Small fabrication shops want to automate short MIG/MAG seams on frames, brackets and tanks, but cannot pay for a large integrator's cell. They buy from regional dealers, who install the robot, train the welder and do the repairs. A dealer's fitter must therefore be able to change leads and grease with hand tools, on site.

The product is a floor-mounted six-axis welding robot arm that carries its own wire feeder, wire spool and torch. The control cabinet, which supplies 220 V servo power, and the welding source stand apart. The arm works among spatter, grinding dust and dragged cables. It must hold its pose when power fails, and remember it while the cabinet is off.

The maker is a small foundry and machine works. Its mill takes work up to 600 mm long; longer pieces go on a lighter long-table machine.

It must fit:
- four M16 anchors on a 300 mm square
- tools to ISO 9409-1-40-4-M6
- S300 spools to ISO 544, 15 kg of 1.0 mm wire
- torches with a Euro connector
- a welding plug to EN 60974-12, 13 mm pin

| Target | Value |
|---|---|
| Volume | 150 a year |
| Payload | 6 kg, centred up to 50 mm ahead of the tool flange and 70 mm off its axis |
| Reach, vertical axis to tool flange | at least 1,300 mm |
| Turn about the vertical axis | at least ±150° |
| Speed on short moves | first three axes 150°/s, wrist axes 280°/s |
| Repeatability | ±0.1 mm |
| Mass with full spool | at most 220 kg |
| Base on the floor, with sockets, unplugged | at most 500 × 400 mm |
| Welding current | 350 A at 60 % duty |
| Hand loads | 360 N on the spool's axle, spool included; 150 N on the torch plug |
| Works cost, without cabinet and source | at most €7,000 |

## Design

**What the stretched arm asks of the shoulder**

The worst static case is the arm level and straight with 6 kg at the tool. I set 550 mm from shoulder to elbow, 535 mm on to the wrist centre along a line 115 mm above the elbow axis, and 190 mm to the flange. The shoulder stands 185 mm ahead of the vertical axis. Reach is 185 + 550 + √(115² + 725²) = 1,469 mm.

With estimated link masses, the shoulder (J2) holds 9.81 × (37×0.25 + 22×0.55 + 4.8×0.85 + 3.6×1.15 + 6×1.33) ≈ 370 N m. A size 40E cycloidal reducer, 121:1, is rated at 412 N m. That is enough without a balancer or a parallel link, which would add bearings and cost. The elbow (J3) needs about 80 N m, and its 20E reducer gives 167.

**Where the spool's 16 kg goes**

A spool on the elbow would feed wire by the shortest path, but it adds 16 × 9.81 × 0.55 = 86 N m at the shoulder. That makes about 455 N m, over the rating. So the spool rides on the turret, on a welded arm of 50 × 50 × 4 tube. The feed unit stays on the elbow, close to the torch. A 2,300 mm insulating conduit joins them.

**Cables through a turning base**

A motor on the vertical axis is the simplest J1 drive, but it fills the hole that the cables need. I use a hollow 50C reducer and stand the 1 kW motor 84 mm behind the axis. A 28-tooth pinion drives the 84-tooth centre gear, so the whole ratio is 3 × 32.54 = 97.6.

The 34 mm harness hangs in an acetal liner of 41 mm bore that turns with it, inside a fixed steel sleeve that keeps the grease out. Between its two clamps 930 mm lies free. At ±165° that is 177° of twist per metre.

J1's motor lifts no weight and only accelerates the arm. About 50 kg m² (an estimate) against 980 N m peak gives 20 rad/s², or full speed in 0.15 s.

**A wrist that carries its own motors**

Driving the wrist from the elbow would need nested shafts and bevel gears. Two 100 W motors in the wrist cost the shoulder little and leave only cables to lead through.

- J4: a 200 W motor, a 2:1 spur pair and a hollow 50:1 strain wave unit. Four wrist leads pass its 29 mm bore in a liner, then lie coiled in the 76 mm forearm tube.
- J5: a motor across the fork, a 24:30 belt and an 80:1 unit. The load is 58.9 N × 0.25 m, plus the wrist's own weight, about 18 N m of 22.
- J6: a motor in the wrist body, straight onto a 50:1 unit. It needs 58.9 × 0.07 = 4.1 N m of 7.

J4 sees the same 18 N m when J5 is bent square, against 33.

**Iron below the elbow, aluminium beyond it**

At 150 a year a sand pattern pays for the large hollow pieces, but a permanent mould does not. Base and turret are cast iron, which is cheap and stiff.

The lower arm is ductile iron. Aluminium would save about 18 kg, or 44 N m, which the shoulder can do without, at less than half the stiffness. Its section is 96 mm deep, with a rib on each side of the cable channel. Even the shoulder's 1,030 N m peak would put only about 9 MPa in the waist. It is 752 mm long, too long for the mill, so the long-table machine roughs both reducer seats in one holding, and they are then jig-ground.

The elbow housing hangs 550 mm out, so it is sand-cast in A356, a tub closed by a milled side plate that carries the J3 drive. Fork, wrist body and covers are milled from 6061, and the nose is turned: they are small, and patterns for each would cost more than the chips. Brackets and the feeder case are laser-cut and bent. The cost aim decides these processes, and also that motors and reducers are catalogue units.

**Keeping 350 A off the signals**

At 60 % duty the heating current is 350 × √0.6 = 271 A. In 70 mm² that is 3.9 A/mm². This lead does not pass J1. The welder's cable hangs free to a terminal on the turret, and from there the lead runs along the far side in clips of its own. Trunk cables and gas take the other side, through two conduit loops and the lower arm's channel. Spool, wire conduit and feed plate are insulated from the earthed arm.

**Stops, brakes and a lost count**

All six motors have spring-applied brakes and absolute encoders, and a lithium cell on the base keeps the count. If it is lost, milled marks bring each axis back to the right motor turn; J6 can stand a whole turn out, so there the torch cable must hang untwisted too.

J2 and J3 end on polyurethane buffers. J1 ends on a 22 mm pin of soft S355 steel. The drive's peak is 980 / 0.127 = 7.7 kN, which acts about 34 mm above the socket and gives some 260 MPa of the steel's 345, still elastic. A full-speed overrun of about 220 J bends the pin, and it is then replaced.

**Assembly and getting back in**

Base, J1 reducer and turret go together first, then the shoulder drive, lower arm, elbow and J4. The wrist is built on the bench and slides into the forearm tube, where one dowel and twelve screws hold it. Links centre on their reducers in shallow recesses, and a dowel in a radial slot clocks each of them.

The motor, feeder and switch leads beyond the shoulder end in eleven M12 plugs under one elbow hatch, so a fitter changes those motors without soldering. Grease ports can be reached with the drives in place, and the battery cover opens from outside. One screw frees the guard over the feed rolls.

**Verdict on each target**

- Volume: the processes suit 150 a year; no permanent mould is needed.
- Payload: to be tested. The static loads stay within every drive's rating, but the shoulder has only about 10 % in hand, on estimated masses, and the tilting load on the reducers' bearings is not yet checked. The links must be weighed and that load worked out before release.
- Reach: met, 1,469 mm for 1,300.
- Turn: met, ±165° for ±150°.
- Speed: met by gearing at the wrist, open at J1 to J3. These are geared for 170, 170 and 185°/s, and the wrist for 330, 320 and 520°/s. The servos then run above their rated speed (J4 at 5,500 of 6,000 rpm), so this holds for short moves only. For 150°/s J1 to J3 need up to 150 / 6 × 121 = 3,025 rpm, which the motors' maker must confirm.
- Repeatability: to be tested. There are no encoders on the outputs. Tooth play at J1, 0.09 mm on a 63 mm radius, comes through the reducer as 0.065 mm at full reach. The reducers' own lost motion must be added.
- Mass: met on estimate, about 191 kg of 220 with a full spool, although 175 was budgeted.
- Base: met, 443 × 340 mm of 500 × 400.
- Welding current: to be tested. The sockets are sold for 350 A and more, but the temperature rise in them and the lead is open and must be calculated, and the torch's duty at 350 A confirmed.
- Hand loads: on the spool's axle, 360 × 0.342 = 123 N m puts 13 MPa in the tube (9.5 cm³) and twists its 12 mm foot plate at about 34 MPa; S355 yields at 355, or about 205 in shear: met. The plug's 150 N pulls about 430 N on an M4 screw, and the sheet behind it is to be tested, once its bending is worked out.
- Holding and remembering the pose: provided for by brakes and battery; to be tested. J2's brake must hold 370 / 121 = 3.1 N m; its rating and the cell's life are still to be had.
- Interfaces: met, all five.
- Cost: not costed; the €7,000 stays open until the pieces are priced. Sand castings, milled wrist pieces, catalogue drives and the missing balancer serve it.
- Spatter, dust and dragged cables: not shown. The J5 motor has a guard, but the motors' sealing and the bare leads' cover must be settled.
- Leads changed with hand tools: not shown for the two trunks. They are potted into the junction block, so their change must be planned with it.

Some weak spots stay open. J3 turns only 174° in all, because the conduit box comes near the lower arm at one end and the wrist nears the shoulder at the other. With the lower arm leaned back more than 25°, the forearm must not be folded up fully, and the controller must enforce that. The wrist axes have no hard stops, so an overrun can tear their leads: they need stops, or a safety-rated limit in the controller.

design.py (build123d, millimetres) builds the pieces and their assembly, and ends with product, the parts list, where each made piece names the folder of its shop programs. Its other words: bodies: what moves as one, the first standing still; joins: how the copies of a body hold; joints: a tree, each at 0 in the pose drawn; holds_by: the pair that keeps a setting, or hand, or load; stops: copies that meet at the end of a range; couples: gears, screws, belts and cables; cables: drawn only; order: each copy with the way it comes from, and how far; show: about six seconds of the product at work; stands: false if it is held, hung or bolted down; mounted: what a wall, door or bench holds; yearly: how many are made in a year; spec: the ratings, loads, sizes and flows of such a product; drives: what moves each axis; tools: tool points with their payload; unit: two parts of one bought reducer or screw. Part 1 of 6:

FILE: design.py
"""Six-axis arc welding arm, 6 kg, with wire feeder, spool holder and torch."""

import functools
import math
from collections import namedtuple

from build123d import *


def ring(count, pcd, start=0, centre=(0, 0)):
    """Spots evenly spaced on a bolt circle."""
    turns = [math.radians(start + 360 * k / count) for k in range(count)]
    return [(centre[0] + pcd / 2 * math.cos(t), centre[1] + pcd / 2 * math.sin(t)) for t in turns]


def grid(firsts, seconds):
    return [(p, q) for p in firsts for q in seconds]


def shifted(spots, by):
    return [(p + by[0], q + by[1]) for p, q in spots]


def leaned(spots, angle, centre=(0, 0)):
    """Spots (x, z) about a centre, leaned forward by an angle."""
    c, s = math.cos(math.radians(angle)), math.sin(math.radians(angle))
    return [(centre[0] + c * x + s * z, centre[1] - s * x + c * z) for x, z in spots]


J2_X, J2_Z = 185, 450  # shoulder: ahead of the J1 axis, above the floor
ARM_LENGTH = 550  # J2 to J3
ELBOW_OFFSET = 115  # J3 to the forearm line
FOREARM_LENGTH = 535  # on to the wrist centre
FLANGE_X = 190  # wrist centre to the tool flange's face
SWING, RAISE, BEND = 45, 26, 92  # turret on the base, forearm above level, wrist down
J1_TRAVEL, J2_TRAVEL, J3_TRAVEL = 165, (-75, 135), (-75, 73 + RAISE)
J1_STOP, J2_STOPS, J3_STOPS = 168, (-77, 138), (-76, 75 + RAISE)  # where the buffers meet, beyond the travel

BASE_AT = Rot(0, 0, -SWING)
TURRET_AT = Location()
ARM_AT = Pos(J2_X, 0, J2_Z)
ELBOW_AT = ARM_AT * Pos(0, 0, ARM_LENGTH) * Rot(0, -RAISE, 0) * Pos(0, 0, ELBOW_OFFSET)  # x along the forearm line
WRIST_AT = ELBOW_AT * Pos(FOREARM_LENGTH, 0, 0) * Rot(0, BEND, 0)  # x along J6
CENTRE = (0, 0)
J2_SPOT, J3_ON_ARM, J3_SPOT, J5_SPOT = (J2_X, J2_Z), (0, ARM_LENGTH), (0, -ELBOW_OFFSET), (FOREARM_LENGTH, 0)

# ---------------------------------------------------------------- shop standards
PLAY = 0.04  # off the diameter of a pilot
RUN = 0.4  # on the diameter, where parts of a bought unit turn in each other
LEAD_IN = 0.5  # chamfer of bores and spigots
STOCK = 3  # on cast faces that are machined
DRAFT = 1.5
PITCH = {3: 0.5, 4: 0.7, 5: 0.8, 6: 1, 8: 1.25, 10: 1.5, 12: 1.75, 14: 2, 25: 1.5, 30: 1.5, 33: 2, 36: 2, 50: 3}
CLEAR = {3: 3.4, 4: 4.5, 5: 5.5, 6: 6.6, 8: 9, 10: 11, 12: 13.5, 14: 15.5, 25: 25.5, 30: 30.5}
HEAD = {3: 5.5, 4: 7, 5: 8.5, 6: 10, 8: 13, 10: 16, 12: 18, 14: 21}  # ISO 4762
BUTTON = {3: (5.7, 1.65), 4: (7.6, 2.2), 6: (10.5, 3.3)}  # ISO 7380
HEXAGON = {3: 2.5, 4: 3, 5: 4, 6: 5, 8: 6, 10: 8, 12: 10, 14: 12}  # keys
FLATS = {3: 5.5, 4: 7, 5: 8, 6: 10}  # standoffs
SINK = {3: 6.5, 4: 8, 5: 10, 6: 11, 8: 15, 10: 18}  # counterbores
COUNTERSUNK = 2.24  # head of ISO 10642, in diameters
DOWEL, DOWEL_SEAT, DOWEL_ROOM = (6, 16), 7, 10  # m6 in H7; how deep it is driven, and the depth of its mate's hole
HUB_DOWEL, WRIST_DOWEL = (8, 16), (4, 8)  # each clocks a link on its reducer's output, and lies half in either
DOWEL_SLIDE = 1  # a dowel that only clocks lies in a slot so much longer than wide, which points at the recess or the other dowel
HUB_REGISTER, REGISTER = 4, 3  # depth of the recess that centres a link on a reducer's output: J1 to J3, J4 to J6
TICK = 2  # width and depth of the zero marks; they line up with the lower arm upright, the forearm level and the wrist straight
BUFFER, BUFFER_PAD, BUFFER_THREAD = (26, 16), 30, 22  # end stop under an M12 screw, and its boss
CLIP_WIDE, CLIP_WALL, CLIP_LEGS, CLIP_GAP = 12, 2.3, 1.8, 6.5  # P-clips for M5; the gap lies between cable and screw
BONDED_SEAL = {4: (4.5, 7, 1), 6: (6.7, 11, 1), 8: (8.7, 14, 1), 10: (10.7, 16, 1.5)}  # under the screws that close grease rooms
YELLOW, BLACK, STEEL, ANODISED = "#ffc200 paint", "black paint", "bright steel", "black anodised"
RUBBER, PLASTIC, HOSE, SIGNAL = "black rubber", "black plastic", "#e6e2d2 plastic", "grey plastic"

# ---------------------------------------------------------------- bought drives
# Servo motors: flange, shaft and key as they are sold; then how far stator, brake and encoder reach behind the flange's face; leads: power and encoder cable over their sheaths
Motor = namedtuple("Motor", "bought frame pilot pcd screw flange shaft reach key stator brake length plug leads seal grams")
SERVO = "AC servo motor, 220 V, with 24 V holding brake and 17 bit absolute encoder, "
J1_MOTOR = Motor(SERVO + "90 frame, 1 kW, 4 N m, 4 A, with shaft seal", 90, 70, 100, 6, 12, 16, 35, (5, 5, 20), 118, 178, 212, (22, 20), (11, 6), 73, 5200)
J2_MOTOR = Motor(SERVO + "110 frame, 1.5 kW, 4.8 N m, 6 A, with shaft seal", 110, 95, 130, 8, 12, 19, 55, (6, 6, 32), 118, 165, 200, (26, 24), (11, 6), 99, 7600)
J3_MOTOR = Motor(SERVO + "80 frame, 750 W, 2.4 N m, 4 A, with shaft seal", 80, 70, 90, 5, 8, 19, 35, (6, 6, 25), 85, 120, 145, (18, 16), (9, 6), 73, 3100)
J4_MOTOR = Motor(SERVO + "60 frame, 200 W, 0.64 N m, 1.6 A, 3000 rpm rated, 6000 at most, with shaft seal", 60, 50, 70, 5, 7, 14, 30, None, 60, 94, 116, (14, 12), (6.5, 5), 53, 1300)
WRIST_MOTOR = Motor(SERVO + "40 frame, 100 W, 0.32 N m, 1.1 A, 3000 rpm rated, 6000 at most", 40, 30, 46, 4, 6, 8, 25, (3, 3, 10), 50, 80, 100, (12, 4), (6.5, 5), None, 650)
J6_MOTOR = WRIST_MOTOR._replace(bought=WRIST_MOTOR.bought + ", with shaft seal, both sockets in the end cap", seal=32)
END_PLUGS = ring(2, 16, 90)
MOTOR_PILOT, SHAFT_COLLAR = 2.5, 4  # heights above the flange's face
BRAKE_SHARE, ENCODER_SHARE, ROTOR_SHARE = 0.94, 0.8, 0.5  # diameters, of the frame
END_THREAD, END_WASHER, FLAT = {8: (3, 8), 16: (6, 20), 19: (6, 20)}, (6.6, 22, 2), 1  # of the shafts

# Reducers: z = 0 is the flange's seat, and the spigot lies below it; the output reaches from foot to out
Reducer = namedtuple("Reducer", "bought flange_d flange spigot_d spigot body_d body out_d out foot count pcd screw out_spots out_screw thread dowel dowel_spot bore bore_end grams")
J1_GEAR = Reducer("cycloidal reducer 50C, hollow, with centre gear, 32.54 to 1, 490 N m", 222, 20, 182, 14, 182, 48, 150, 54, -10, 12, 208, 8, ring(9, 120), 10, 22, HUB_DOWEL, (-60, 0), 60, 54, (6200, 8400, 1100))
J2_GEAR = Reducer("cycloidal reducer 40E, 121 to 1, 412 N m", 190, 22, 160, 26, 160, 37, 140, 43, -22, 16, 175, 8, grid([0], [-43, 43]) + grid([-29, 29], [-41, 41]), 14, 27, HUB_DOWEL, (-58, 0), 32, 43, (3900, 5400, 350))
J3_GEAR = Reducer("cycloidal reducer 20E, 121 to 1, 167 N m", 145, 18, 124, 21, 122, 35, 100, 41, -17, 16, 133, 6, grid([-34, 34], [0]) + grid([-31, 31], [-22, 22]), 10, 20, HUB_DOWEL, (0, -35), 30, 41, (2000, 2700, 220))
J4_GEAR = Reducer("strain wave reducer, sealed hollow unit 25, 50 to 1, 39 N m, tilting moment 258 N m, bore 29", 110, 9, 90, 27.5, 90, 17, 76, 21, 2, 12, 102, 4, ring(12, 57, 15), 4, 9, WRIST_DOWEL, (28.5, 0), 35, 21, (1450, 460, 190))
J5_GEAR = Reducer("strain wave reducer, flat unit 17 with input shaft, 80 to 1, 22 N m", 79, 7, 62, 14, 30, 8, 44, -18, -2, 12, 71, 3, ring(6, 27, 30), 4, 10, WRIST_DOWEL, (-16, 0), 8, -2.5, (420, 170, 10))
J6_GEAR = Reducer("strain wave reducer, high torque unit 14, 50 to 1, 7 N m", 72, 5, 56, 17, 50, 5, 40, 9, -10, 8, 65, 4, ring(6, 16), 4, 8, WRIST_DOWEL, (15.5, 0), 18, -0.8, (340, 130, 38))
J1_RATIO, J2_RATIO, J3_RATIO, J4_RATIO, J5_RATIO, J6_RATIO = 32.54, 121, 121, 50, 80, 50
CASE_SEAL, FACE_SEAL, SQUEEZE = 2.5, 2, 0.2  # O-ring cords
J1_OUT_SEAL, HUB_SEAL, PORT_SEAL = 90, 40, 9  # their bores: each lies between the grease and the screw holes
J6_OUT_SEAL = (7, 1.5)  # in a recess round the hole on the output's axis
INPUT_SHORT = 10  # an input gear ends so far below the output's face
PORT_D = 6.5  # of a grease way through an output
BEARING, BALLS = (60, 78, 10), (28, 4.5)  # 6812: J1 centre gear and wrist trunnion
BEARING_PRESS, BEARING_FLOAT = 0.02, 0.5  # m5 on the journals; the outer rings slide in H7, as the reducers locate the axes
LIP_SEAL, J4_LIP_SEAL, LIP_PRESS = (50, 72, 8), (27, 37, 7), (0.8, 0.3)  # the lip under the shaft, the rim over the bore

# ---------------------------------------------------------------- base; its +x is the middle of the J1 range
BASE_R, BASE_TOP, BASE_WALL = 147, 215, 9
FOOT_SQUARE, FOOT_HIGH, FOOT_WIDE = 340, 20, 76
ANCHORS, JACKS = grid([-150, 150], [-150, 150]), grid([-130, 130], [-150, 150])  # for M16 anchors, and M10
DECK_UNDER, DECK_TOP, DECK_BOSS_R, DECK_BOSS_TOP = 169, 181, 83, 190
J1_OUT_Z = DECK_BOSS_TOP - HUB_REGISTER
BOX_BACK, BOX_HALF, BOX_TOP, BOX_WALL = -240, 110, 150, 8  # connector box
PANEL_Z, PANEL, WINDOW = 75, (210, 136, 4), (176, 106)
PANEL_SPOTS = grid([-97, 0, 97], [PANEL_Z - 60, PANEL_Z + 60])
Socket = namedtuple("Socket", "spot size cut holes contacts pins")  # EN 175301-801, on the panel; neither takes the other's plug
POWER_INLET = Socket((-30, -26), (113, 43, 29), (82, 35), (103, 32), grid(range(-27, 28, 6), [-9, -3, 3, 9]), True)  # size 16B
SIGNAL_INLET = Socket((-30, 26), (93, 43, 29), (65, 35), (83, 32), grid(range(-15, 16, 5), range(-10, 11, 4)), False)  # size 10B
GAS_INLET, EARTH_SPOT = (59, -26), (59, 20)
BATTERY_X, BATTERY_COVER, BATTERY_SPOTS, BATTERY_LEAD = -192, (62, 116, 42, 2), grid([0], [-65, 65]), (-10, 46)  # on the connector box
BOARD, BOARD_SPOT, BOARD_LIFT, BOARD_STUD = (50, 74, 1.6), (0, -10), 10, 4
BOARD_HOLES, BOARD_PLUG = grid([-20, 20], [-32, 32]), (-10, 26)
CELL_PEGS = [(-1, -23.25), (11, 23.25)]  # of an AA cell holder
MARK_X, MARK_Z, MARK, MARK_PITCH = 141, 197, (38, 22, 10), 24  # zero mark of J1
SKIRT_TICK = (2, 3)  # its mate on the turret
TROUGH_DRAINS = ring(2, 224, 70)
J1_DRAIN, DRAIN_Z, DRAIN_RIB = (-10, 64), 172, (17, 162)  # old grease leaves under the reducer, by a gallery in a rib (width, underside)
# The J1 stop pin stays elastic under the drive's peak, 7.7 kN. It yields at 630 N m, and a bend of 20 degrees takes the 220 J of a full-speed overrun; it is then renewed
J1_BUFFER, STOP_PIN, STOP_BOSS = (-127, 0), (22, 156, 241), (46, 199)  # under the skirt: diameter, foot and top; its boss's diameter and top
STOP_MOUTH, STOP_ROOM, STOP_PLAY = 196, (24, 16), 0.1  # of its socket; above that it has a slot to bend in
STOP_BUSH, STOP_BUSH_Z, STOP_BUSH_PRESS = (20, 28, 20), 219, 0.4  # polyurethane, stretched over the pin
SLEEVE_BORE, SLEEVE_FLANGE, SLEEVE_SEAT, SLEEVE_FOOT, SLEEVE_TOP = 45, (78, 5), 176, 160, 320
SLEEVE_SPIGOT, SLEEVE_SPOTS, SLEEVE_SEAL = 52, ring(4, 66, 45), (49, 2)
J1_LINER_BORE, J1_LINER_FOOT, J1_LINER_HEAD, J1_LINER_SPOTS = 41, 156, (68, 12), ring(3, 58, 2)  # the harness is 34 across
Lane = namedtuple("Lane", "d spot")  # of a cable in a bundle
J1_POWER, J1_SIGNAL, J2_POWER, J2_SIGNAL = map(Lane, J1_MOTOR.leads + J2_MOTOR.leads, [(-11, -2.5), (-8, -11.5), (-7, 9), (1, 14)])
POWER_TRUNK, SIGNAL_TRUNK, GAS_HOSE, WELDING_LEAD = Lane(16, (3.5, -8)), Lane(12, (8.5, 7)), Lane(6, (14, -1.5)), Lane(16, CENTRE)
Grip = namedtuple("Grip", "hole long lanes")  # a split rubber clamp, which sits in a hole of a wall
J1_GRIP, GRIP_T, GRIP_HALF = Grip(44, 16, (J1_POWER, J1_SIGNAL, J2_POWER, J2_SIGNAL, POWER_TRUNK, SIGNAL_TRUNK, GAS_HOSE)), 3, 32  # and the sheets that hold the two
LOW_GRIP, LOW_GRIP_TURN, GRIP_FOOT, GRIP_SPOTS = (-102, -43, PANEL_Z), -4.7, -78, grid([-88], [-60, -26])  # under the deck
HIGH_GRIP_SPOTS, HIGH_GRIP_POST = ring(2, 96, 62), 30  # on the turret's dome

# ---------------------------------------------------------------- turret
SKIRT_R, SKIRT_LOW, SKIRT_HIGH, SKIRT_WALL = 155, 218, 262, 10
CUP_R, CUP_WALL, CUP_FLOOR = 139, 9, 262
RIM_Z, RIM_SLOPE = 366, 23  # the cup's rim rises toward the shoulder
J1_SEAT_Z, J1_MOTOR_Z, DOME_R, DOME_TOP, GEAR_ROOM_R, GEAR_ROOM_TOP = 240, 310, 81, 308.5, 70, 284
J1_MODULE, J1_PINION_TEETH, J1_WHEEL_TEETH, J1_TEETH_Z = 1.5, 28, 84, (266, 282)
J1_MOTOR_SPOT = (-J1_MODULE * (J1_PINION_TEETH + J1_WHEEL_TEETH) / 2, 0)
J1_PINION_HUB, PINION_ROOM, J1_SEAT_TOP = 30, (48, 255), 256  # the pinion's room runs out below the top of the reducer's seat
J1_CASE_TURN = 15  # sets the case screws clear of the pinion's room
J1_LUG_X, J1_LUG_LOW, J1_SEAT_D = 117, 222, 232  # stop lug inside the skirt, beside the reducer's faced seat
J1_BACKLASH = 0.06  # of the module
DRUM_R, DRUM_END_R, DRUM_FACE, DRUM_END = 104, 96, -82, 78
J2_MOTOR_Y, J2_WEB, MOTOR_ROOM_R = -26, 22, 88
NECK_NEAR, NECK_FAR, NECK_WALL = -76, 64, 9
NECK = [(30, 266), (126, 266), (232, 362), (185, 450), (102, 505), (30, 372)]
RELIEF_R = 148  # room for the shoulder hub, and for the arm's flank at its back stop
OUTLET, OUTLET_Y, OUTLET_D = (112, 318), -110, 54  # boss for the conduit
LUG_X, LUG_END, LUG_Z, LUG_PAD = (-114, -30), 190, (280, 300), 142  # for the spool arm
LUG_SPOTS = grid([-100, -44], [154, 178])
(J1_NIPPLE, J1_VENT), (J2_NIPPLE, J2_DRAIN) = grid([0], [56, -56]), ring(2, 134, 105, J2_SPOT)
CUP_DRAINS = [ring(1, 244, turn)[0] for turn in (105, 140, 220, 255)]
J2_BUFFER_R, J2_BUFFER_LEAN, J2_BUFFER_Y = 123, 28, -82  # on the lower arm's inner side
J2_LUG = [(0, 95), (0, 132), (12, 132), (48, 112), (48, 85)]  # from the face that the buffer meets, and out from J2
DRUM_FLAT, DRUM_FLAT_Y, DRUM_CLIP = 550, (-56, 26), (192, 4)  # on top of the drum
# For an eyebolt DIN 580 M12, 340 kg. Without spool, at J2 45, J3 90 and J5 -180, the robot hangs from it about 10 degrees off level
LIFTING_EYE = (J2_X + 10, -37)

# ---------------------------------------------------------------- lower arm; origin on J2
ARM_PARTING = -96
ARM_WIDTHS = [(113, 0), (108, 50), (90, 115), (64, 172), (53, 215), (51, 285), (53, 365), (59, 415), (73, 452), (85, 500), (89, ARM_LENGTH)]  # half width, height
ARM_OUTSIDE = [(-136, 60), (-128, 122), (-109, 175), (-102, 225), (-102, 410), (-109, 455), (-118, 500)]  # y, height
ARM_INSIDE = [(-84, 112), (-68, 200)]
J2_PAD, J3_PAD = (140, -147), (100, -126)  # diameter, y of the face
J2_DISH = (45, 10)
J2_ROOMS, J3_ROOMS = [(198, -115), (166, -121)], [(152, -89), (130, -99)]  # over flange and body of each reducer
RIB_HALF, RIB_TOP, RIB_ENDS, RIB_FEET = 46, -164, (147, 425), (95, 454)
CHANNEL_HALF, CHANNEL_FLOOR, CHANNEL_ENDS = 26.5, -78, (114, 458)
STRIP, STRIP_Y, STRIP_SPOTS = (50, 236, 3), -158, [(0, 178), (0, 396)]
CHANNEL_DRAINS = grid([-14, 14], [222, 440])
POST = 60  # standoff under the strip
BOSS_D = 18
BRACKET_HALF, BRACKET_HIGH, BRACKET_BAR, BRACKET_T, BRACKET_KNEE = 36, 50, 24, 3, 9
BRACKET_FOOT, BRACKET_TOE, BRACKET_HOLE, BRACKET_TONGUE = (27, 63), 14, (23, 53), (26, 14)
LOW_BRACKET, HIGH_BRACKET = (-137, 139), (-125, 437)  # y of the feet, height of the bar
LOW_FEET = grid([-BRACKET_HOLE[0], BRACKET_HOLE[0]], [LOW_BRACKET[1] - BRACKET_HOLE[1]])
HIGH_FEET = grid([-BRACKET_HOLE[0], BRACKET_HOLE[0]], [HIGH_BRACKET[1] + BRACKET_HOLE[1]])
CONDUIT, CONDUIT_LIFT, CLAMP, CLAMP_SPOTS, CLAMP_FLARE = 34, 25, (50, 24, 44), grid([-20, 20], [0]), 9
FITTING = (36, 12, 29, 42, 24)  # thread and its length, bore, barrel and its length
CONDUIT_LANES, OUTLET_TURN, INLET_TURN = {POWER_TRUNK: (6.2, 0), SIGNAL_TRUNK: (-8.2, 0), GAS_HOSE: (-1.5, 11)}, -30, 162  # and how they lie in the two fittings
TIE, TIE_HEAD = (2.5, 1), (4.5, 4.5, 4)  # cable ties round the conduits
J2_PORTS, J3_PORTS = [(58, 0)], [(0, ARM_LENGTH), (0, ARM_LENGTH + 35)]  # grease
J3_BUFFER_Y, J3_BUFFER_PAD, J3_TOUCH = -66, 21, (177, 38)  # how far along the side plate's lower and front edge the buffers meet it
ARM_CLIPS, CLIP_POST = grid([15], [250, 320]), (5, 30, 8)  # for the welding lead, on standoffs that keep it out of the buffers' plane

# ---------------------------------------------------------------- elbow; origin on the forearm line, over J3
ELBOW_BACK, ELBOW_FRONT, ELBOW_HALF = -258, 88, 62
ELBOW_WALL, ELBOW_ROOF, ELBOW_BULKHEAD = 6, 10, 27
J4_STEP_X, J4_CASE_X, J4_CASE_HALF = 70, 62, 40  # the reducer's bore ends at a web, whose back is milled for the gear case
SIDE_T, LOBE_T, TONGUE = 12, 36, (54, -40)
ELBOW_RIM = SIDE_T - ELBOW_HALF
SIDE_SPOTS = grid([66, 30, -8, -44, -81], [48]) + [(68, -43), (-150, -48), (-244, -48), (-244, 48)]
SIDE_BEVEL = (3, -100)  # along the tail's upper edge: size, and where it runs out
SIDE_DOWELS = [(72, -30), (-160, 48)]
HATCH, HATCH_RIM, HATCH_T = ((-236, -6), (-36, 36), 10.5), (12, 14), 2  # in the far wall, for the plugs and the J4 motor
HATCH_SPOTS = grid([-220, -123, -26], [-43.5, 43.5])
DUCT_X, DUCT_Z, DUCT_HIGH, DUCT_WALL = (-178, -34), (-20, 37), 36, 5  # conduit box
DUCT_SPOTS, INLET = grid([-45, -99], [-11, 29]), (-143, 9)
SIDE_WINDOW = ((-173, -125), (-10, 28), 12)  # under the conduit box
JUNCTION, JUNCTION_SPOT, JUNCTION_POST = (104, 68, 22), (-172, 0), (4, 10, 6)  # on standoffs over the window, under the hatch
JUNCTION_SPOTS = shifted(grid([-46, 46], [-28, 28]), JUNCTION_SPOT)
PLUG_PITCH, PLUG_COLLAR, PLUG_THREAD, PLUG_BODY = 22, (15, 3), (12, 8), (16, 38)  # M12 x 1, IEC 61076-2
PLUG_CODES = {"Motor plug": 60, "Encoder plug": 100, "Feeder plug": 140, "Switch plug": 180}
PLUG_PLACES = {"Motor plug": [(1, 1), (3, 0), (3, 2), (2, 2)], "Encoder plug": [(1, 0), (2, 0), (3, 1), (2, 1)], "Feeder plug": [(0, 2), (0, 1)], "Switch plug": [(0, 0)]}  # column and row, J3 first
GROMMET_HOLE, FLOOR_GROMMET, BACK_GROMMET = 22, (-183, 41), (-30, 20)
FLOOR_CLIP, FLOOR_FLAT, WRIST_CLIP = (-150, -5), (-60, (-202, -134), (-16, 76), 11), (-25, 24)  # for the welding lead, on a flat (level, x, y, corner), and for the wrist leads
J4_MODULE, J4_PINION_TEETH, J4_WHEEL_TEETH, J4_TEETH_X, J4_MESH = 1, 22, 44, (48.5, 57.5), -42
J4_BACKLASH = 0.14  # of the module: the centres may close by 0.19, and four pilots and the run-out of hardened teeth take 0.15 at most
J4_MOTOR_SPOT, J4_MOTOR_X = ring(1, J4_MODULE * (J4_PINION_TEETH + J4_WHEEL_TEETH), J4_MESH)[0], 0
J4_INPUT, J4_BORE, J4_INPUT_PCD = (38, 33.5), 29, 33.5  # input end: diameter, depth below the seat
J4_PINION_HUB, J4_PINION_NECK, SET_SCREW_X = (24, 31), 16, 22
WHEEL_ROOM, WHEEL_ROOM_X, WHEEL_WALL, WHEEL_BORE, PINION_TUNNEL = 49, 45, 3.5, 24, (26, 59)  # in the gear case
GEAR_SPIGOT, GEAR_FLANGE, GEAR_SPOTS, GEAR_GAP = 62, (88, 50), ring(3, 76), 0.2  # its flange's diameter and back; the gap lies at its O-ring
LEAD_NOTCH, GEAR_PORT, GEAR_PORT_Y, PORT_HOLE = ((11, 35), 9), (40, J4_MOTOR_SPOT[1]), 46, 16  # way out for the wrist leads, and grease port
MOUNT_FOOT, MOUNT_SPOTS = (-39, -21), [(31, -30), (6, -30)]  # the gear case's foot on the side plate: lower and upper edge
COLLAR_D, COLLAR_PLATE, COLLAR_HIGH, COLLAR_SPOTS = 114, (112, 120, 10), 24, grid([-42, 42], [-51, 51])
COLLAR_RELIEF, COLLAR_RELIEF_EDGE = 0.5, ELBOW_RIM + 1.5  # its back clears the side plate's edge and seats on the housing alone
DISC_X, DISC_LIP = (113, 124), 106
LINER_D, LINER_BORE, LINER_BACK, LINER_FLANGE, LINER_SPOTS = 23, 19.5, LEAD_NOTCH[0][1], (40, 3), ring(3, 31)
WRIST_BUNDLE, WRIST_LANES = 14, [*map(Lane, 2 * WRIST_MOTOR.leads, [(0, 3.7), (4.5, 0), (0, -3.7), (-4.5, 0)])]  # power and encoder of J5, then of J6

# ---------------------------------------------------------------- forearm and wrist
TUBE_D, TUBE_BORE, TUBE_FLANGE, TUBE_END = 76, 66, 9, 384
TUBE_SPOTS, RADIAL_X, RADIAL_COUNT = ring(16, 96, 11.25), 353, 12
TUBE_DOWEL, FORK_DOWEL = (48, 0), (180, 372)  # they clock the tube on the disc, and the fork in the tube (turn, x)
TUBE_RELIEF = 0.2  # the tube ends short of the fork's shoulder, so that the dowel alone sets the fork along it
FORK_R, FORK_HALF, FORK_GAP, FORK_WALL = 50, 60, 38, 12
FORK_SPIGOT, FORK_BORE = 42, 52
FORK_GRIP, FORK_GRIP_TURN = Grip(32, 12, [Lane(d, (2 * y, 2 * z)) for d, (y, z) in WRIST_LANES]), 45  # holds the wrist leads beyond J4
LEAD_PLATE_D, LEAD_PLATE_SPOTS = 64, ring(3, 59, 22)  # on the end of the fork's spigot
COIL_D, COIL_PITCH, COIL_X, COIL_QUARTERS, COIL_START, COIL_ENDS = 52, 26, 175, 20, 60, 11  # of each wrist lead in the tube
POCKET_R, POCKET_BACK, NEAR_FLOOR, FAR_FLOOR = 41, 393, -46, 50
COVER_R, COVER_FLANGE, COVER_HIGH, COVER_WALL = 42.5, 3, 12, 2.5
COVER_SPOTS = grid([389, 512], [-46, 46])
GUARD_FRONT, GUARD_T, GUARD_BEND, GUARD_SPOTS = 457, 1.5, 10, grid([390], [-33, 33])
BELT_PITCH, BELT_WIDE, BELT_TEETH, SMALL_TEETH, LARGE_TEETH, BELT_SPAN, BELT_Y = 3, 9, 100, 24, 30, 109.46, -62.4  # HTD 3M
BELT_BACK, BELT_LAND, BELT_TOOTH = 0.8, 0.38, [(0.35, 1.15), (0.65, 0.94), (0.88, 0.55), (1.1, 0)]
PULLEY_FACE, PULLEY_FLANGE, PULLEY_HUB, PULLEY_GROOVE = 10.3, 1.2, (20, 7.5), (2, 1.84, 1.28, 0.88)
J5_MOTOR_SPOT, TENSION = (FOREARM_LENGTH - BELT_SPAN, 0), 3  # the motor slides in slots
MOTOR_WINDOW = (403, 456, -36, 40)  # in the far cheek
J6_CLIP, J6_BUNDLE, J6_LANES = (475, -16), 12, [*map(Lane, J6_MOTOR.leads, [(2.7, 0), (-3.3, 0)])]  # holds the J6 leads before J5
HAND_GRIP = Grip(32, 10, [*map(Lane, J6_MOTOR.leads, [(-6, 6), (4, -4)])])  # and beyond it
BARREL_R, HAND_HALF, HAND_LENGTH, HAND_BEVEL, BEVEL_START = 47, 37, 130, 8, 48
HAND_WEB, CABLE_BORE, MOTOR_BORE, MOTOR_BORE_END = -20, 40, 50, 16
HAND_SPIGOT, HAND_SPIGOT_D = 2.5, J6_GEAR.spigot_d - 0.1  # a milled pilot wants more play than a turned one
HAND_VENT = (122, 0)  # a screw closes the J6 motor's room
TRUNNION_LIP, TRUNNION_BORE, TRUNNION_SPIGOT, TRUNNION_SPOTS = (64, 3), 36, 9, ring(4, 50, 45)
NOSE_D, NOSE_END, NOSE_WEB = 74, 169, (139, 146)
NOSE_PORT, NOSE_PORT_FACE = (0, 149), (10, 36)  # J6 is greased here, and vented in the middle of the tool flange
J6_SPOTS = ring(J6_GEAR.count, J6_GEAR.pcd, 22.5)
FLANGE_D, FLANGE_RECESS, FLANGE_SPOTS, FLANGE_DOWEL = 50, (25, 8), ring(4, 40, 45), (0, 20)  # ISO 9409-1-40-4-M6
FLANGE_SLIDE = 0.4  # the slot for the J6 output's dowel is short, to leave a wall to the tool's recess

# ---------------------------------------------------------------- torch; x along J6
CRASH_D, CRASH_X, CRASH_NECK, CRASH_SPOTS = 50, (246, 262, 272), (28, 44), ring(4, 28)
CRASH_FOOT = 10
HOLDER_HALF, HOLDER_BACK, HOLDER_T, HOLDER_WEB, HOLDER_CLAMP = 23, -30, 16, (26, 44), (320, 343)
TORCH_Z, TORCH_WAIST, CLAMP_GAP, CAP_HIGH = 69, 28, 1, 18
CAP_SPOTS = grid([sum(HOLDER_CLAMP) / 2], [-18.5, 18.5])
TORCH_PIN = (CAP_SPOTS[0][0], 0)  # keys the torch in its bed
TORCH_SWITCH, TORCH_KNOB = (208, 215), (9, 8)  # brass socket for the collision switch: x and direction, diameter and height
TORCH_BODY = [(38, 198), (38, 226), (40, 227), (40, 238), (36, 240), (36, 250), (38, 251), (38, 256), (33, 258), (32, 320)]  # diameter, x
TORCH_NUT, NECK_D, NECK_STRAIGHT, NECK_RADIUS, NECK_BEND, NOZZLE = (23, 343, 358), 14, 378, 50, 38, (17, 46, 30)
SUPPORT_D, SUPPORT_RADIUS, SUPPORT_BEND, SUPPORT_RIBS, TORCH_CABLE = 33, 290, 25, 16, 18

# ---------------------------------------------------------------- wire feeder, on the elbow
FEEDER_LIFT, FEEDER_FOOT, FEEDER_FOOT_T = 6, (-236, 90, -56, 62), 4
FEEDER_SPOTS, TAIL_SPOTS = grid([11, -62], [-35, 42]), grid([-200], [-35, 42])
CASE_X, CASE_Y, CASE_TOP, CASE_T = (-88, 92), (-62, 68), 185, 2
CASE_LOW = ELBOW_HALF + FEEDER_LIFT + FEEDER_FOOT_T
WALL_X, WALL_Y, WALL_T, WALL_FOOT = (-82, 82), -12, 3, 56  # partition
WALL_TAB = (20, -40)  # height and end of the two tabs that brace the torch socket
HOSE_SPOT, SWITCH_SPOT = (70, 170), (72, 142)  # in the partition
WIRE, WIRE_CONDUIT = (-30, 142), 12  # y and z of the wire's line
FEED_MOTOR, FEED_MOTOR_SPOT, FEED_SPOTS, FEED_ROLLS = (56, 68), (-25, 122), grid([-70, 56], [108, 158]), (-45, 15)
KNOB_X, KNOB_Y, KNOB = (-76, 60), -46, (18, 190, 228)
LID_X, LID_HIGH, LID_GAP = (-120, 92), 100, 4
HINGE_X, HINGE_WIDE, HINGE_LEAF, HINGE_BARREL, HINGE_PITCH, HINGE_SPLIT = -14, 40, (20, 5), 11, 25, 24.8
HINGE_Z = CASE_TOP + LID_GAP / 2
ROLL_GUARD_T, ROLL_GUARD_GAP = 2, 10  # it passes the hinge's nuts
ROLL_GUARD_X, ROLL_GUARD_LOW, ROLL_GUARD_ROUND, ROLL_GUARD_SPOT = (-92, 94), 80, 16, (31, 175)
ROLL_OPENING, ROLL_EAR = (40, 95), 7  # the near wall is cut away before the rolls, up to this x and down to this z, but for an ear round the nut
CLINCH = (5.4, 0.9, 7.9, 2)  # self-clinching nut M4: shank and body
TAIL_CLIP = (-200, 10)  # for the welding lead
EURO_FLANGE, EURO_HIGH, EURO_D, EURO_END, EURO_HOLE = (58, 12), 76, 38, 150, 25
EURO_STEM, EURO_COLLAR = 18, (24, 8)  # live brass, and the insulation round it where it passes the wall
EURO_SPOTS = [(WIRE[0], WIRE[1] + s * 23.5) for s in (-1, 1)]
PLUG_X, PLUG_D, PLUG_SPRING = (150, 176, 279, 320, 422), 46, 27
VALVE, VALVE_SPOT, LEAD_SPOTS, WELD_SPOT = (30, 30, 30), (17, 166), [(30, 125), (8, 110), (48, 100)], (-40, 100)  # in the case's back wall

# ---------------------------------------------------------------- spool holder, on the turret
SPOOL_SPOT, SPOOL_Y, SPOOL_D, SPOOL_BORE, SPOOL_CORE, WIRE_PACK = (-412, 534), 166, 300, 52, 190, 268
SPOOL_WIDE, SPOOL_FLANGE, SPOOL_DRIVE, SPOOL_WEB = 103, 4, (10, 44.5), (104, 130, 16)  # ISO 544 S300; the hole for the hub's pin, and the hollow round its boss
STAND_Y, STAND_T, STAND_TUBE, STAND_SLOPE = 274, 12, (50, 4, 8), 33  # square tube: size, wall, corner
STAND_SHORT, STAND_LAP, STAND_LAND = 45, 80, 10  # the tube ends short of the spindle, under the head plate; the land takes the welds
GUIDE_AIM, GUIDE_LENGTH, GUIDE_WIDE, GUIDE_T, GUIDE_TAB, GUIDE_EYE, GUIDE_SCREW = 120, 268, 24, 8, 94, 76, 22
WELD_INLET, WELD_BRACKET, WELD_BRACKET_SPOTS = (-112, 235, 352), (30, 4, -76), grid([-88], [215, 255])  # on the foot plate; half width, thickness, end of its foot
WELD_FLANGE, WELD_STEM, WELD_FLATS, WELD_TAIL = (40, 16), (30, 22), 27, 30
WELD_PIN, WELD_LUG = (13, 30), (5, 18, 20)  # EN 60974-12, for the 13 mm pin of a 350 A plug; its lug's width, and the diameter and depth at which that turns


# ================================================================ features
# A spot gives the two coordinates across an axis: (y, z) for X, (x, z) for Y, (x, y) for Z.
def point(axis, level, spot=CENTRE):
    p, q = spot
    return Vector({"X": (level, p, q), "Y": (p, level, q), "Z": (p, q, level)}[axis])


def on(axis, level, spot=CENTRE, way=1, turn=0):
    """The place whose z runs along an axis of the link."""
    return Location(Plane(point(axis, level, spot), x_dir=(0, 1, 0) if axis == "X" else (1, 0, 0), z_dir=point(axis, way))) * Rot(0, 0, turn)


def rod(axis, d, start, end, spots=(CENTRE,), mode=Mode.ADD):
    with Locations(*[on(axis, (start + end) / 2, spot) for spot in spots]):
        Cylinder(d / 2, abs(end - start), mode=mode)


def cone(axis, d_start, d_end, start, end, spots=(CENTRE,), mode=Mode.ADD):
    with Locations(*[on(axis, (start + end) / 2, spot, math.copysign(1, end - start)) for spot in spots]):
        Cone(d_start / 2, d_end / 2, abs(end - start), mode=mode)


def block(x, y, z, mode=Mode.ADD):
    with Locations((sum(x) / 2, sum(y) / 2, sum(z) / 2)):
        Box(abs(x[1] - x[0]), abs(y[1] - y[0]), abs(z[1] - z[0]), mode=mode)


def seat(axis, d, mouth, floor, spot=CENTRE):
    """A bore that centres something, with its lead-in."""
    rod(axis, d, mouth, floor, [spot], Mode.SUBTRACT)
    cone(axis, d + 2 * LEAD_IN, d, mouth, mouth + math.copysign(LEAD_IN, floor - mouth), [spot], Mode.SUBTRACT)


def spigot(axis, d, root, tip, spot=CENTRE):
    edge = tip - math.copysign(LEAD_IN, tip - root)
    rod(axis, d, root, edge, [spot])
    cone(axis, d, d - 2 * LEAD_IN, edge, tip, [spot])


def side(y):
    """The sketch plane at y, with x to the right and z up."""
    return Plane.XZ.offset(-y)


def outline(corners, plane=Plane.XY):
    """A polygon; a corner's third number rounds it."""
    with BuildSketch(plane) as sketch:
        Polygon(*[corner[:2] for corner in corners], align=None)
        for corner in corners:
            if len(corner) > 2:
                fillet(sketch.vertices().sort_by_distance((*corner[:2], 0))[0], corner[2])
    return sketch.sketch


def oblong(p, q, r, plane=Plane.XY):
    return outline([(p[0], q[0], r), (p[1], q[0], r), (p[1], q[1], r), (p[0], q[1], r)], plane)


def chamfered(profile):
    """A turned profile of (diameter, z) as (radius, z); a third number chamfers that corner."""
    corners, out = [Vector(p[0] / 2, p[1]) for p in profile], []
    for k, p in enumerate(profile):
        ways = [(corners[(k + step) % len(corners)] - corners[k]).normalized() * p[2] for step in (-1, 1)] if len(p) > 2 else [Vector()]
        out += [((corners[k] + way).X, (corners[k] + way).Y) for way in ways]
    return out


def turned(profile, mode=Mode.ADD):
    revolve(outline(chamfered(profile), Plane.XZ), Axis.Z, mode=mode)


def teeth(module, count, z, backlash):
    """Involute spur gear, 20 degrees, with a tooth on +x."""
    r = module * count / 2
    base, root, tip = r * math.cos(math.radians(20)), r - 1.25 * module, r + module
    involute = lambda at: math.tan(a := math.acos(min(base / at, 1))) - a
    half = lambda at: (math.pi - backlash) / (2 * count) + involute(r) - involute(at)
    polar = lambda at, a: (at * math.cos(a), at * math.sin(a), z)
    radii = [root + (tip - root) * k / 5 for k in range(6)]
    edges = []
    for k in range(count):
        a, step = 2 * math.pi * k / count, 2 * math.pi / count
        edges += [Edge.make_spline([polar(at, a - half(at)) for at in radii]), Edge.make_line(polar(tip, a - half(tip)), polar(tip, a + half(tip))),
                  Edge.make_spline([polar(at, a + half(at)) for at in radii[::-1]]), Edge.make_line(polar(root, a + half(root)), polar(root, a + step - half(root)))]
    return Face(Wire(edges))


def keyway(shaft, key, z0, z1):
    """In a hub, toward +x (DIN 6885)."""
    block((0, hub_depth(shaft, key)), (-key[0] / 2, key[0] / 2), (z0, z1), Mode.SUBTRACT)


def hub_depth(shaft, key):
    return shaft / 2 + 0.4 * key[1] + 0.3


def key_floor(shaft, key):
    return shaft / 2 - 0.6 * key[1]


# Holes are listed once, for the model and for the programs. Each runs from start to end along its axis.
Holes = namedtuple("Holes", "kind d axis start end spots through")


def drilled(d, axis, start, end, spots):
    return Holes("drill", d, axis, start, end, spots, True)


def reamed(d, axis, start, end, spots, through=False):
    """through: the reamer goes as far as the drill, and leaves no step."""
    return Holes("ream", d, axis, start, end, spots, through)


def sunk(d, axis, start, end, spots):
    """A counterbore or spot face."""
    return Holes("sink", d, axis, start, end, spots, False)


def tapped(d, axis, start, end, spots, through=False):
    return Holes("tap", d, axis, start, end, spots, through)


def core_size(d, kind="tap"):
    """The drill that goes before a tap or a reamer."""
    return round(d - (PITCH[d] if kind == "tap" else 0.2) + 0.01, 1)


def core_depth(holes):
    return abs(holes.end - holes.start) + (2.5 * PITCH[holes.d] if holes.kind == "tap" else 1)


def cut(*groups):
    for holes in groups:
        rod(holes.axis, holes.d, holes.start, holes.end, holes.spots, Mode.SUBTRACT)
        if holes.kind in ("tap", "ream") and not holes.through:
            floor = holes.start + math.copysign(core_depth(holes), holes.end - holes.start)
            rod(holes.axis, core_size(holes.d, holes.kind), holes.end, floor, holes.spots, Mode.SUBTRACT)


def threads(*groups, male=False):
    return [{"male": male, "d": h.d, "pitch": PITCH[h.d], "from": list(point(h.axis, h.start, spot)), "to": list(point(h.axis, h.end, spot))}
            for h in groups if h.kind == "tap" for spot in h.spots]


# A zero mark is milled into a face from one spot to another; way points into the metal.
Tick = namedtuple("Tick", "axis face way line")


def scribe(*ticks):
    for tick in ticks:
        first, last = (point(tick.axis, tick.face, spot) for spot in tick.line)
        with BuildSketch(Plane((first + last) / 2, x_dir=last - first, z_dir=point(tick.axis, tick.way))) as slot:
            SlotCenterToCenter((last - first).length, TICK)
        extrude(slot.sketch, TICK, mode=Mode.SUBTRACT)


# A dowel's slot is milled from start to end along its axis, and points at the pivot.
DowelSlot = namedtuple("DowelSlot", "d axis start end spot pivot slide", defaults=[DOWEL_SLIDE])


def hub_slot(gear, axis, face, centre=CENTRE, way=-1, slide=DOWEL_SLIDE):
    """In the link, for the dowel of a reducer's output; way points into the metal."""
    d, length = gear.dowel
    return DowelSlot(d, axis, face, face + way * (length / 2 + 1), *shifted([gear.dowel_spot], centre), centre, slide)


def slot_outline(slot):
    at, pivot = (point(slot.axis, slot.start, spot) for spot in (slot.spot, slot.pivot))
    with BuildSketch(Plane(at, x_dir=pivot - at, z_dir=point(slot.axis, slot.end - slot.start))) as sketch:
        SlotCenterToCenter(slot.slide, slot.d)
    return sketch.sketch


def cut_slots(*slots):
    for slot in slots:
        extrude(slot_outline(slot), abs(slot.end - slot.start), mode=Mode.SUBTRACT)


def bent(corners, t, r, plane):
    """The section of a strip that is folded square at each corner; the corners lie on its middle line."""
    with BuildSketch(plane) as section:
        with BuildLine():
            FilletPolyline(*corners, radius=r + t / 2)
        trace(line_width=t)
    return section.sketch


def motor_spots(motor, centre=CENTRE):
    return ring(4, motor.pcd, 45, centre)


def case_spots(gear, centre=CENTRE, turn=0):
    return ring(gear.count, gear.pcd, turn, centre)


# ================================================================ base
J1_HEAD_Z, STOP_HEAD_Z = DECK_UNDER + 2, BOX_TOP - BOX_WALL + 2
BASE_HOLES = [
    drilled(18, "Z", 0, FOOT_HIGH, ANCHORS), tapped(10, "Z", 0, FOOT_HIGH, JACKS, True), sunk(28, "Z", FOOT_HIGH, FOOT_HIGH - 2, ANCHORS),
    drilled(CLEAR[10], "Z", J1_OUT_Z, DECK_UNDER, J1_GEAR.out_spots), sunk(20, "Z", DECK_UNDER, J1_HEAD_Z, J1_GEAR.out_spots),
    tapped(4, "Z", SLEEVE_SEAT, SLEEVE_SEAT - 8, SLEEVE_SPOTS), drilled(CLEAR[6], "Z", DECK_TOP, DECK_UNDER, TROUGH_DRAINS),
    tapped(5, "X", BOX_BACK, BOX_BACK + 8, PANEL_SPOTS), tapped(4, "X", MARK_X, MARK_X - 12, grid([-MARK_PITCH / 2, MARK_PITCH / 2], [MARK_Z]), True),
    tapped(6, "Z", DECK_TOP, DECK_UNDER, GRIP_SPOTS, True),
    sunk(STOP_PIN[0], "Z", STOP_MOUTH, STOP_PIN[1], [J1_BUFFER]), drilled(CLEAR[8], "Z", STOP_PIN[1], STOP_HEAD_Z, [J1_BUFFER]), sunk(20, "Z", BOX_TOP - BOX_WALL, STOP_HEAD_Z, [J1_BUFFER]),
    sunk(PORT_D, "Z", J1_OUT_Z, DRAIN_Z, [J1_DRAIN]), drilled(core_size(10), "Y", MARK_X, J1_DRAIN[1] - 4, [(J1_DRAIN[0], DRAIN_Z)]), tapped(10, "Y", MARK_X, MARK_X - 14, [(J1_DRAIN[0], DRAIN_Z)], True),
    *[tapped(d, "Z", BOX_TOP, BOX_TOP - BOX_WALL, shifted(spots, (BATTERY_X, 0)), True) for d, spots in ((3, shifted(BOARD_HOLES, BOARD_SPOT)), (4, BATTERY_SPOTS))],
    drilled(12, "Z", BOX_TOP, BOX_TOP - BOX_WALL, shifted([BATTERY_LEAD], (BATTERY_X, 0)))]
BASE_SLOT = hub_slot(J1_GEAR, "Z", J1_OUT_Z)


@functools.cache
def base_casting():
    """Open below, and parted at its foot."""
    lean = (BASE_TOP + 2 * STOCK) * math.tan(math.radians(1.1))
    inner, half = BASE_R - BASE_WALL, FOOT_SQUARE / 2
    with BuildPart() as base:
        cone("Z", 2 * BASE_R, 2 * (BASE_R - lean), -STOCK, BASE_TOP + STOCK)
        with BuildSketch(Plane.XY.offset(-STOCK)):
            Rectangle(2 * FOOT_SQUARE, FOOT_WIDE, rotation=45)
            Rectangle(2 * FOOT_SQUARE, FOOT_WIDE, rotation=-45)
            with Locations((-half, 0)):  # the rear feet run into the connector box
                Rectangle(FOOT_WIDE / 2 - 8, 2 * BOX_HALF + FOOT_WIDE)
            Rectangle(FOOT_SQUARE, FOOT_SQUARE, mode=Mode.INTERSECT)
            fillet([v for v in vertices() if max(abs(v.X), abs(v.Y)) > half - 1], 16)
        extrude(amount=FOOT_HIGH + STOCK, taper=2)
        fillet([edge for edge in base.edges(Select.NEW) if edge.center().Z > 0], 4)
        with BuildPart() as box:
            extrude(oblong((BOX_BACK - 2 * STOCK, -60), (-BOX_HALF - STOCK, BOX_HALF + STOCK), 10, Plane.XY.offset(-STOCK)), BOX_TOP + STOCK, taper=1.1)
            fillet(box.edges().group_by(Axis.Z)[-1], 4)
        with BuildPart(mode=Mode.SUBTRACT) as room:
            cone("Z", 2 * inner, 2 * (inner - lean), -STOCK, DECK_UNDER)
            fillet(room.edges().group_by(Axis.Z)[-1], 8)
            cone("Z", SLEEVE_FLANGE[0] + 12, SLEEVE_FLANGE[0] + 18, SLEEVE_FOOT + 2, DECK_UNDER, mode=Mode.SUBTRACT)  # boss for the sleeve
        with BuildPart(mode=Mode.SUBTRACT) as tunnel:
            inside = BOX_HALF + STOCK - BOX_WALL
            extrude(oblong((BOX_BACK + 12, -60), (-inside, inside), 12, Plane.XY.offset(-STOCK)), BOX_TOP + STOCK - BOX_WALL, taper=DRAFT)
            fillet(tunnel.edges().group_by(Axis.Z)[-1], 5)
        with BuildSketch(Plane.XZ):  # trough under the reducer's screws
            add(outline([(DECK_BOSS_R + 1, DECK_TOP, 4), (inner - lean - 3, DECK_TOP, 6), (inner - lean - 1, BASE_TOP + STOCK), (0, BASE_TOP + STOCK),
                         (0, DECK_BOSS_TOP + STOCK), (DECK_BOSS_R, DECK_BOSS_TOP + STOCK)]))
        revolve(axis=Axis.Z, mode=Mode.SUBTRACT)
        cone("Z", STOP_BOSS[0] + 3, STOP_BOSS[0], BOX_TOP - BOX_WALL, STOP_BOSS[1], [J1_BUFFER])
        (x, y), (wide, low) = J1_DRAIN, DRAIN_RIB
        extrude(oblong((x - wide / 2, x + wide / 2), (y - 12, inner + 2), 4, Plane.XY.offset(low)), DECK_UNDER - low + 1, taper=-3)
    return base.part


def base_window():
    """Cored, behind the connector panel."""
    with BuildPart() as window:
        extrude(oblong((-WINDOW[0] / 2, WINDOW[0] / 2), (PANEL_Z - WINDOW[1] / 2, PANEL_Z + WINDOW[1] / 2), 11, Plane.YZ.offset(BOX_BACK + 20)), -30, taper=DRAFT)
    return window.part


def stop_room():
    with BuildSketch(Plane.XY.offset(STOP_MOUTH)) as room:
        with Locations(J1_BUFFER):
            SlotCenterToCenter(STOP_ROOM[1], STOP_ROOM[0], rotation=90)
    return room.sketch

def make_base():
    far = 2 * FOOT_SQUARE
    with BuildPart() as base:
        add(base_casting())
        rod("Z", far, -STOCK, 0, mode=Mode.SUBTRACT)
        rod("Z", far, BASE_TOP, BASE_TOP + STOCK, mode=Mode.SUBTRACT)
        rod("Z", 2 * DECK_BOSS_R + 10, DECK_BOSS_TOP, BASE_TOP, mode=Mode.SUBTRACT)
        seat("Z", J1_GEAR.out_d, DECK_BOSS_TOP, J1_OUT_Z)
        rod("Z", SLEEVE_FLANGE[0] + 2, J1_OUT_Z, SLEEVE_SEAT, mode=Mode.SUBTRACT)
        seat("Z", SLEEVE_SPIGOT, SLEEVE_SEAT, SLEEVE_FOOT)
        block((MARK_X, far), (-50, 50), (MARK_Z - MARK[1] / 2 - 1, BASE_TOP), Mode.SUBTRACT)
        block((-50, 50), (MARK_X, far), (DRAIN_RIB[1], BASE_TOP), Mode.SUBTRACT)
        extrude(stop_room(), BASE_TOP - STOP_MOUTH, mode=Mode.SUBTRACT)
        block((-far, BOX_BACK), (-BOX_HALF - 10, BOX_HALF + 10), (0, BOX_TOP + 1), Mode.SUBTRACT)
        add(base_window(), mode=Mode.SUBTRACT)
        cut(*BASE_HOLES)
        cut_slots(BASE_SLOT)
    return base.part


STOP_PROFILE = [(0, STOP_PIN[1]), (STOP_PIN[0] - STOP_PLAY, STOP_PIN[1], 1), (STOP_PIN[0] - STOP_PLAY, STOP_BUSH_Z), (STOP_BUSH[0] + STOP_BUSH_PRESS, STOP_BUSH_Z),
                (STOP_BUSH[0] + STOP_BUSH_PRESS, STOP_PIN[2], 1.5), (0, STOP_PIN[2])]
STOP_THREAD = tapped(8, "Z", STOP_PIN[1], STOP_PIN[1] + 15, [CENTRE])


def make_stop_pin():
    with BuildPart() as pin:
        turned(STOP_PROFILE)
        cut(STOP_THREAD)
    return pin.part


MARK_HOLES = [drilled(CLEAR[4], "Z", MARK[2], 0, grid([-MARK_PITCH / 2, MARK_PITCH / 2], [0])), sunk(SINK[4], "Z", MARK[2], MARK[2] - 4, grid([-MARK_PITCH / 2, MARK_PITCH / 2], [0]))]
MARK_GROOVE = (2, 1)


def make_zero_mark():
    with BuildPart() as mark:
        extrude(oblong((-MARK[0] / 2, MARK[0] / 2), (-MARK[1] / 2, MARK[1] / 2), 2), MARK[2])
        block((-MARK_GROOVE[0] / 2, MARK_GROOVE[0] / 2), (-MARK[1], MARK[1]), (MARK[2] - MARK_GROOVE[1], MARK[2]), Mode.SUBTRACT)
        cut(*MARK_HOLES)
    return mark.part


SLEEVE_GROOVE = (-9, -6.2)
SLEEVE_PROFILE = [(SLEEVE_BORE, SLEEVE_FOOT - SLEEVE_SEAT, LEAD_IN), (SLEEVE_SPIGOT - PLAY, SLEEVE_FOOT - SLEEVE_SEAT, 1), (SLEEVE_SPIGOT - PLAY, 0), (SLEEVE_FLANGE[0], 0, LEAD_IN),
                  (SLEEVE_FLANGE[0], SLEEVE_FLANGE[1], LEAD_IN), (LIP_SEAL[0], SLEEVE_FLANGE[1]), (LIP_SEAL[0], SLEEVE_TOP - SLEEVE_SEAT, 1.2), (SLEEVE_BORE, SLEEVE_TOP - SLEEVE_SEAT, LEAD_IN)]
SLEEVE_HOLES = [drilled(CLEAR[4], "Z", 0, SLEEVE_FLANGE[1], SLEEVE_SPOTS)]


def make_cable_sleeve():
    """Keeps the harness out of the J1 grease."""
    with BuildPart() as sleeve:
        turned(SLEEVE_PROFILE)
        turned([(SLEEVE_SEAL[0], SLEEVE_GROOVE[0]), (SLEEVE_FLANGE[0], SLEEVE_GROOVE[0]), (SLEEVE_FLANGE[0], SLEEVE_GROOVE[1]), (SLEEVE_SEAL[0], SLEEVE_GROOVE[1])], Mode.SUBTRACT)
        cut(*SLEEVE_HOLES)
    return sleeve.part


POST_FOOT = DOME_TOP - 2
J1_LINER_TOP = POST_FOOT + HIGH_GRIP_POST
J1_LINER_NECK, J1_LINER_ROOM = J1_LINER_TOP - J1_LINER_HEAD[1], (J1_GRIP.hole + 4, J1_LINER_TOP - J1_GRIP.long / 2)
J1_LINER_PROFILE = [(J1_LINER_BORE, J1_LINER_FOOT, 1), (SLEEVE_BORE - RUN, J1_LINER_FOOT, 0.3), (SLEEVE_BORE - RUN, J1_LINER_NECK), (J1_LINER_HEAD[0], J1_LINER_NECK, LEAD_IN),
                    (J1_LINER_HEAD[0], J1_LINER_TOP, LEAD_IN), (J1_LINER_ROOM[0], J1_LINER_TOP, LEAD_IN), J1_LINER_ROOM, (J1_LINER_BORE, J1_LINER_ROOM[1], 1)]
J1_LINER_HOLES = [drilled(CLEAR[3], "Z", J1_LINER_TOP, J1_LINER_NECK, J1_LINER_SPOTS)]


def make_harness_liner():
    """Hangs from the harness plate through the whole sleeve and turns with the harness, so that no cable slides on standing steel."""
    with BuildPart() as liner:
        turned(J1_LINER_PROFILE)
        cut(*J1_LINER_HOLES)
    return liner.part


GRIP_HOLES = [drilled(J1_GRIP.hole, "X", LOW_GRIP[0] - GRIP_T / 2, LOW_GRIP[0] + GRIP_T / 2, [LOW_GRIP[1:]]), drilled(CLEAR[6], "Z", DECK_UNDER, DECK_UNDER - GRIP_T, GRIP_SPOTS)]


def make_harness_bracket():
    """Hangs under the deck, and holds the harness's fixed end."""
    (x, y, z), top = LOW_GRIP, DECK_UNDER - GRIP_T / 2
    with BuildPart() as bracket:
        extrude(bent([(x, z - GRIP_HALF), (x, top), (GRIP_FOOT, top)], GRIP_T, GRIP_T, side(y)), GRIP_HALF, both=True)
        cut(*GRIP_HOLES)
    return bracket.part


GRIP_PLATE_TAPS = [tapped(3, "Z", 0, GRIP_T, J1_LINER_SPOTS, True)]


def make_harness_plate():
    """Stands over the sleeve's mouth, and turns the harness with the turret."""
    with BuildPart() as plate:
        with BuildSketch():
            Circle(J1_LINER_HEAD[0] / 2 + 1)
            SlotCenterPoint(CENTRE, HIGH_GRIP_SPOTS[0], 2 * HEAD[6])
        extrude(amount=GRIP_T)
        cut(drilled(J1_GRIP.hole, "Z", 0, GRIP_T, [CENTRE]), drilled(CLEAR[6], "Z", 0, GRIP_T, HIGH_GRIP_SPOTS), *GRIP_PLATE_TAPS)
    return plate.part


def socket_spots(socket):
    return grid(*[(-pitch / 2, pitch / 2) for pitch in socket.holes])


PANEL_AT = BASE_AT * on("X", BOX_BACK - PANEL[2], (0, PANEL_Z))  # z = 0 is its outer face
SOCKETS = POWER_INLET, SIGNAL_INLET
SOCKET_SPOTS = [spot for socket in SOCKETS for spot in shifted(socket_spots(socket), socket.spot)]
PANEL_CUTS = [drilled(CLEAR[5], "Z", 0, PANEL[2], shifted(PANEL_SPOTS, (0, -PANEL_Z))),
              *[drilled(CLEAR[d], "Z", 0, PANEL[2], [spot]) for d, spot in ((6, EARTH_SPOT), (10, GAS_INLET))]]
PANEL_TAPS = [tapped(4, "Z", 0, PANEL[2], SOCKET_SPOTS, True)]


def make_connector_panel():
    with BuildPart() as panel:
        with BuildSketch():
            RectangleRounded(PANEL[0], PANEL[1], 6)
            for socket in SOCKETS:
                with Locations(socket.spot):
                    RectangleRounded(*socket.cut, 2, mode=Mode.SUBTRACT)
        extrude(amount=PANEL[2])
        cut(*PANEL_CUTS, *PANEL_TAPS)
    return panel.part


def make_battery_board():
    """Keeps the six encoders counting while the cabinet is off."""
    with BuildPart() as board:
        Box(*BOARD, align=(Align.CENTER, Align.CENTER, Align.MIN))
        cut(drilled(3.2, "Z", 0, BOARD[2], BOARD_HOLES), drilled(2.65, "Z", 0, BOARD[2], CELL_PEGS))
    return board.part


# ================================================================ turret
def drafted(corners, near, far, edge=0):
    """An outline at the parting y = 0, drawn to both sides with draft."""
    with BuildPart() as body:
        for reach in (near, far):
            extrude(outline(corners, side(0)), abs(reach), dir=(0, reach, 0), taper=DRAFT)
        if edge:
            fillet(body.edges().group_by(Axis.Y)[0] + body.edges().group_by(Axis.Y)[-1], edge)
    return body.part


def drum(profile):
    """A body of (radius, y) about J2."""
    with BuildPart() as body:
        revolve(outline([(J2_X + p[0], *p[1:]) for p in profile], Plane.XY.offset(J2_Z)), Axis((J2_X, 0, J2_Z), (0, 1, 0)))
    return body.part


def rim_height(x):
    return RIM_Z + x * math.tan(math.radians(RIM_SLOPE))


def hub_relief(more=0):
    return drum([(0, NECK_NEAR + more), (RELIEF_R + more, NECK_NEAR + more, 6 + more), (RELIEF_R + more + 4, -2 * SKIRT_R), (0, -2 * SKIRT_R)])


def drum_outside():
    return drum([(0, DRUM_FACE - STOCK), (DRUM_R - 2.2, DRUM_FACE - STOCK), (DRUM_R, 0), (DRUM_END_R, DRUM_END, 3), (0, DRUM_END)])


def j2_lug(end):
    """Meets the lower arm's buffer behind the drum (0) or below it (1)."""
    way, face = 2 * end - 1, BUFFER[0] / 2 + (J2_BUFFER_Y + BUFFER[1]) * math.tan(math.radians(DRAFT))
    with BuildPart() as lug:
        extrude(outline(leaned([(way * (face + along), r) for along, r in J2_LUG[::-way]], J2_STOPS[end] + J2_BUFFER_LEAN, J2_SPOT), side(0)), 1 - NECK_NEAR, dir=(0, -1, 0), taper=DRAFT)
    return lug.part


@functools.cache
def turret_outside():
    """Skirt, cup, neck and drum, parted at y = 0."""
    far = SKIRT_R + 20
    with BuildPart() as turret:
        revolve(outline([(0, SKIRT_LOW - STOCK - 6), (SKIRT_R, SKIRT_LOW - STOCK), (SKIRT_R, SKIRT_HIGH, 5), (CUP_R, SKIRT_HIGH + 8, 10), (CUP_R - 5, J2_Z), (0, J2_Z)], Plane.XZ), Axis.Z)
        add(drafted([(-far, 0), (far, 0), (far, rim_height(far)), (-far, rim_height(-far))], -far, far), mode=Mode.INTERSECT)
        add(hub_relief(), mode=Mode.SUBTRACT)
        add(drafted([(*corner, 14) for corner in NECK], NECK_NEAR - 1, NECK_FAR, 6))
        add([drum_outside(), j2_lug(0), j2_lug(1)])
        cone("Y", OUTLET_D + 4, OUTLET_D, -70, OUTLET_Y - STOCK, [OUTLET])
        extrude(oblong((LUG_X[0] - 2, LUG_X[1] + 2), (LUG_Z[0], LUG_Z[1] + 2 * STOCK), 6, side(50)), LUG_END - 50, dir=(0, 1, 0), taper=1.1)
    return turret.part
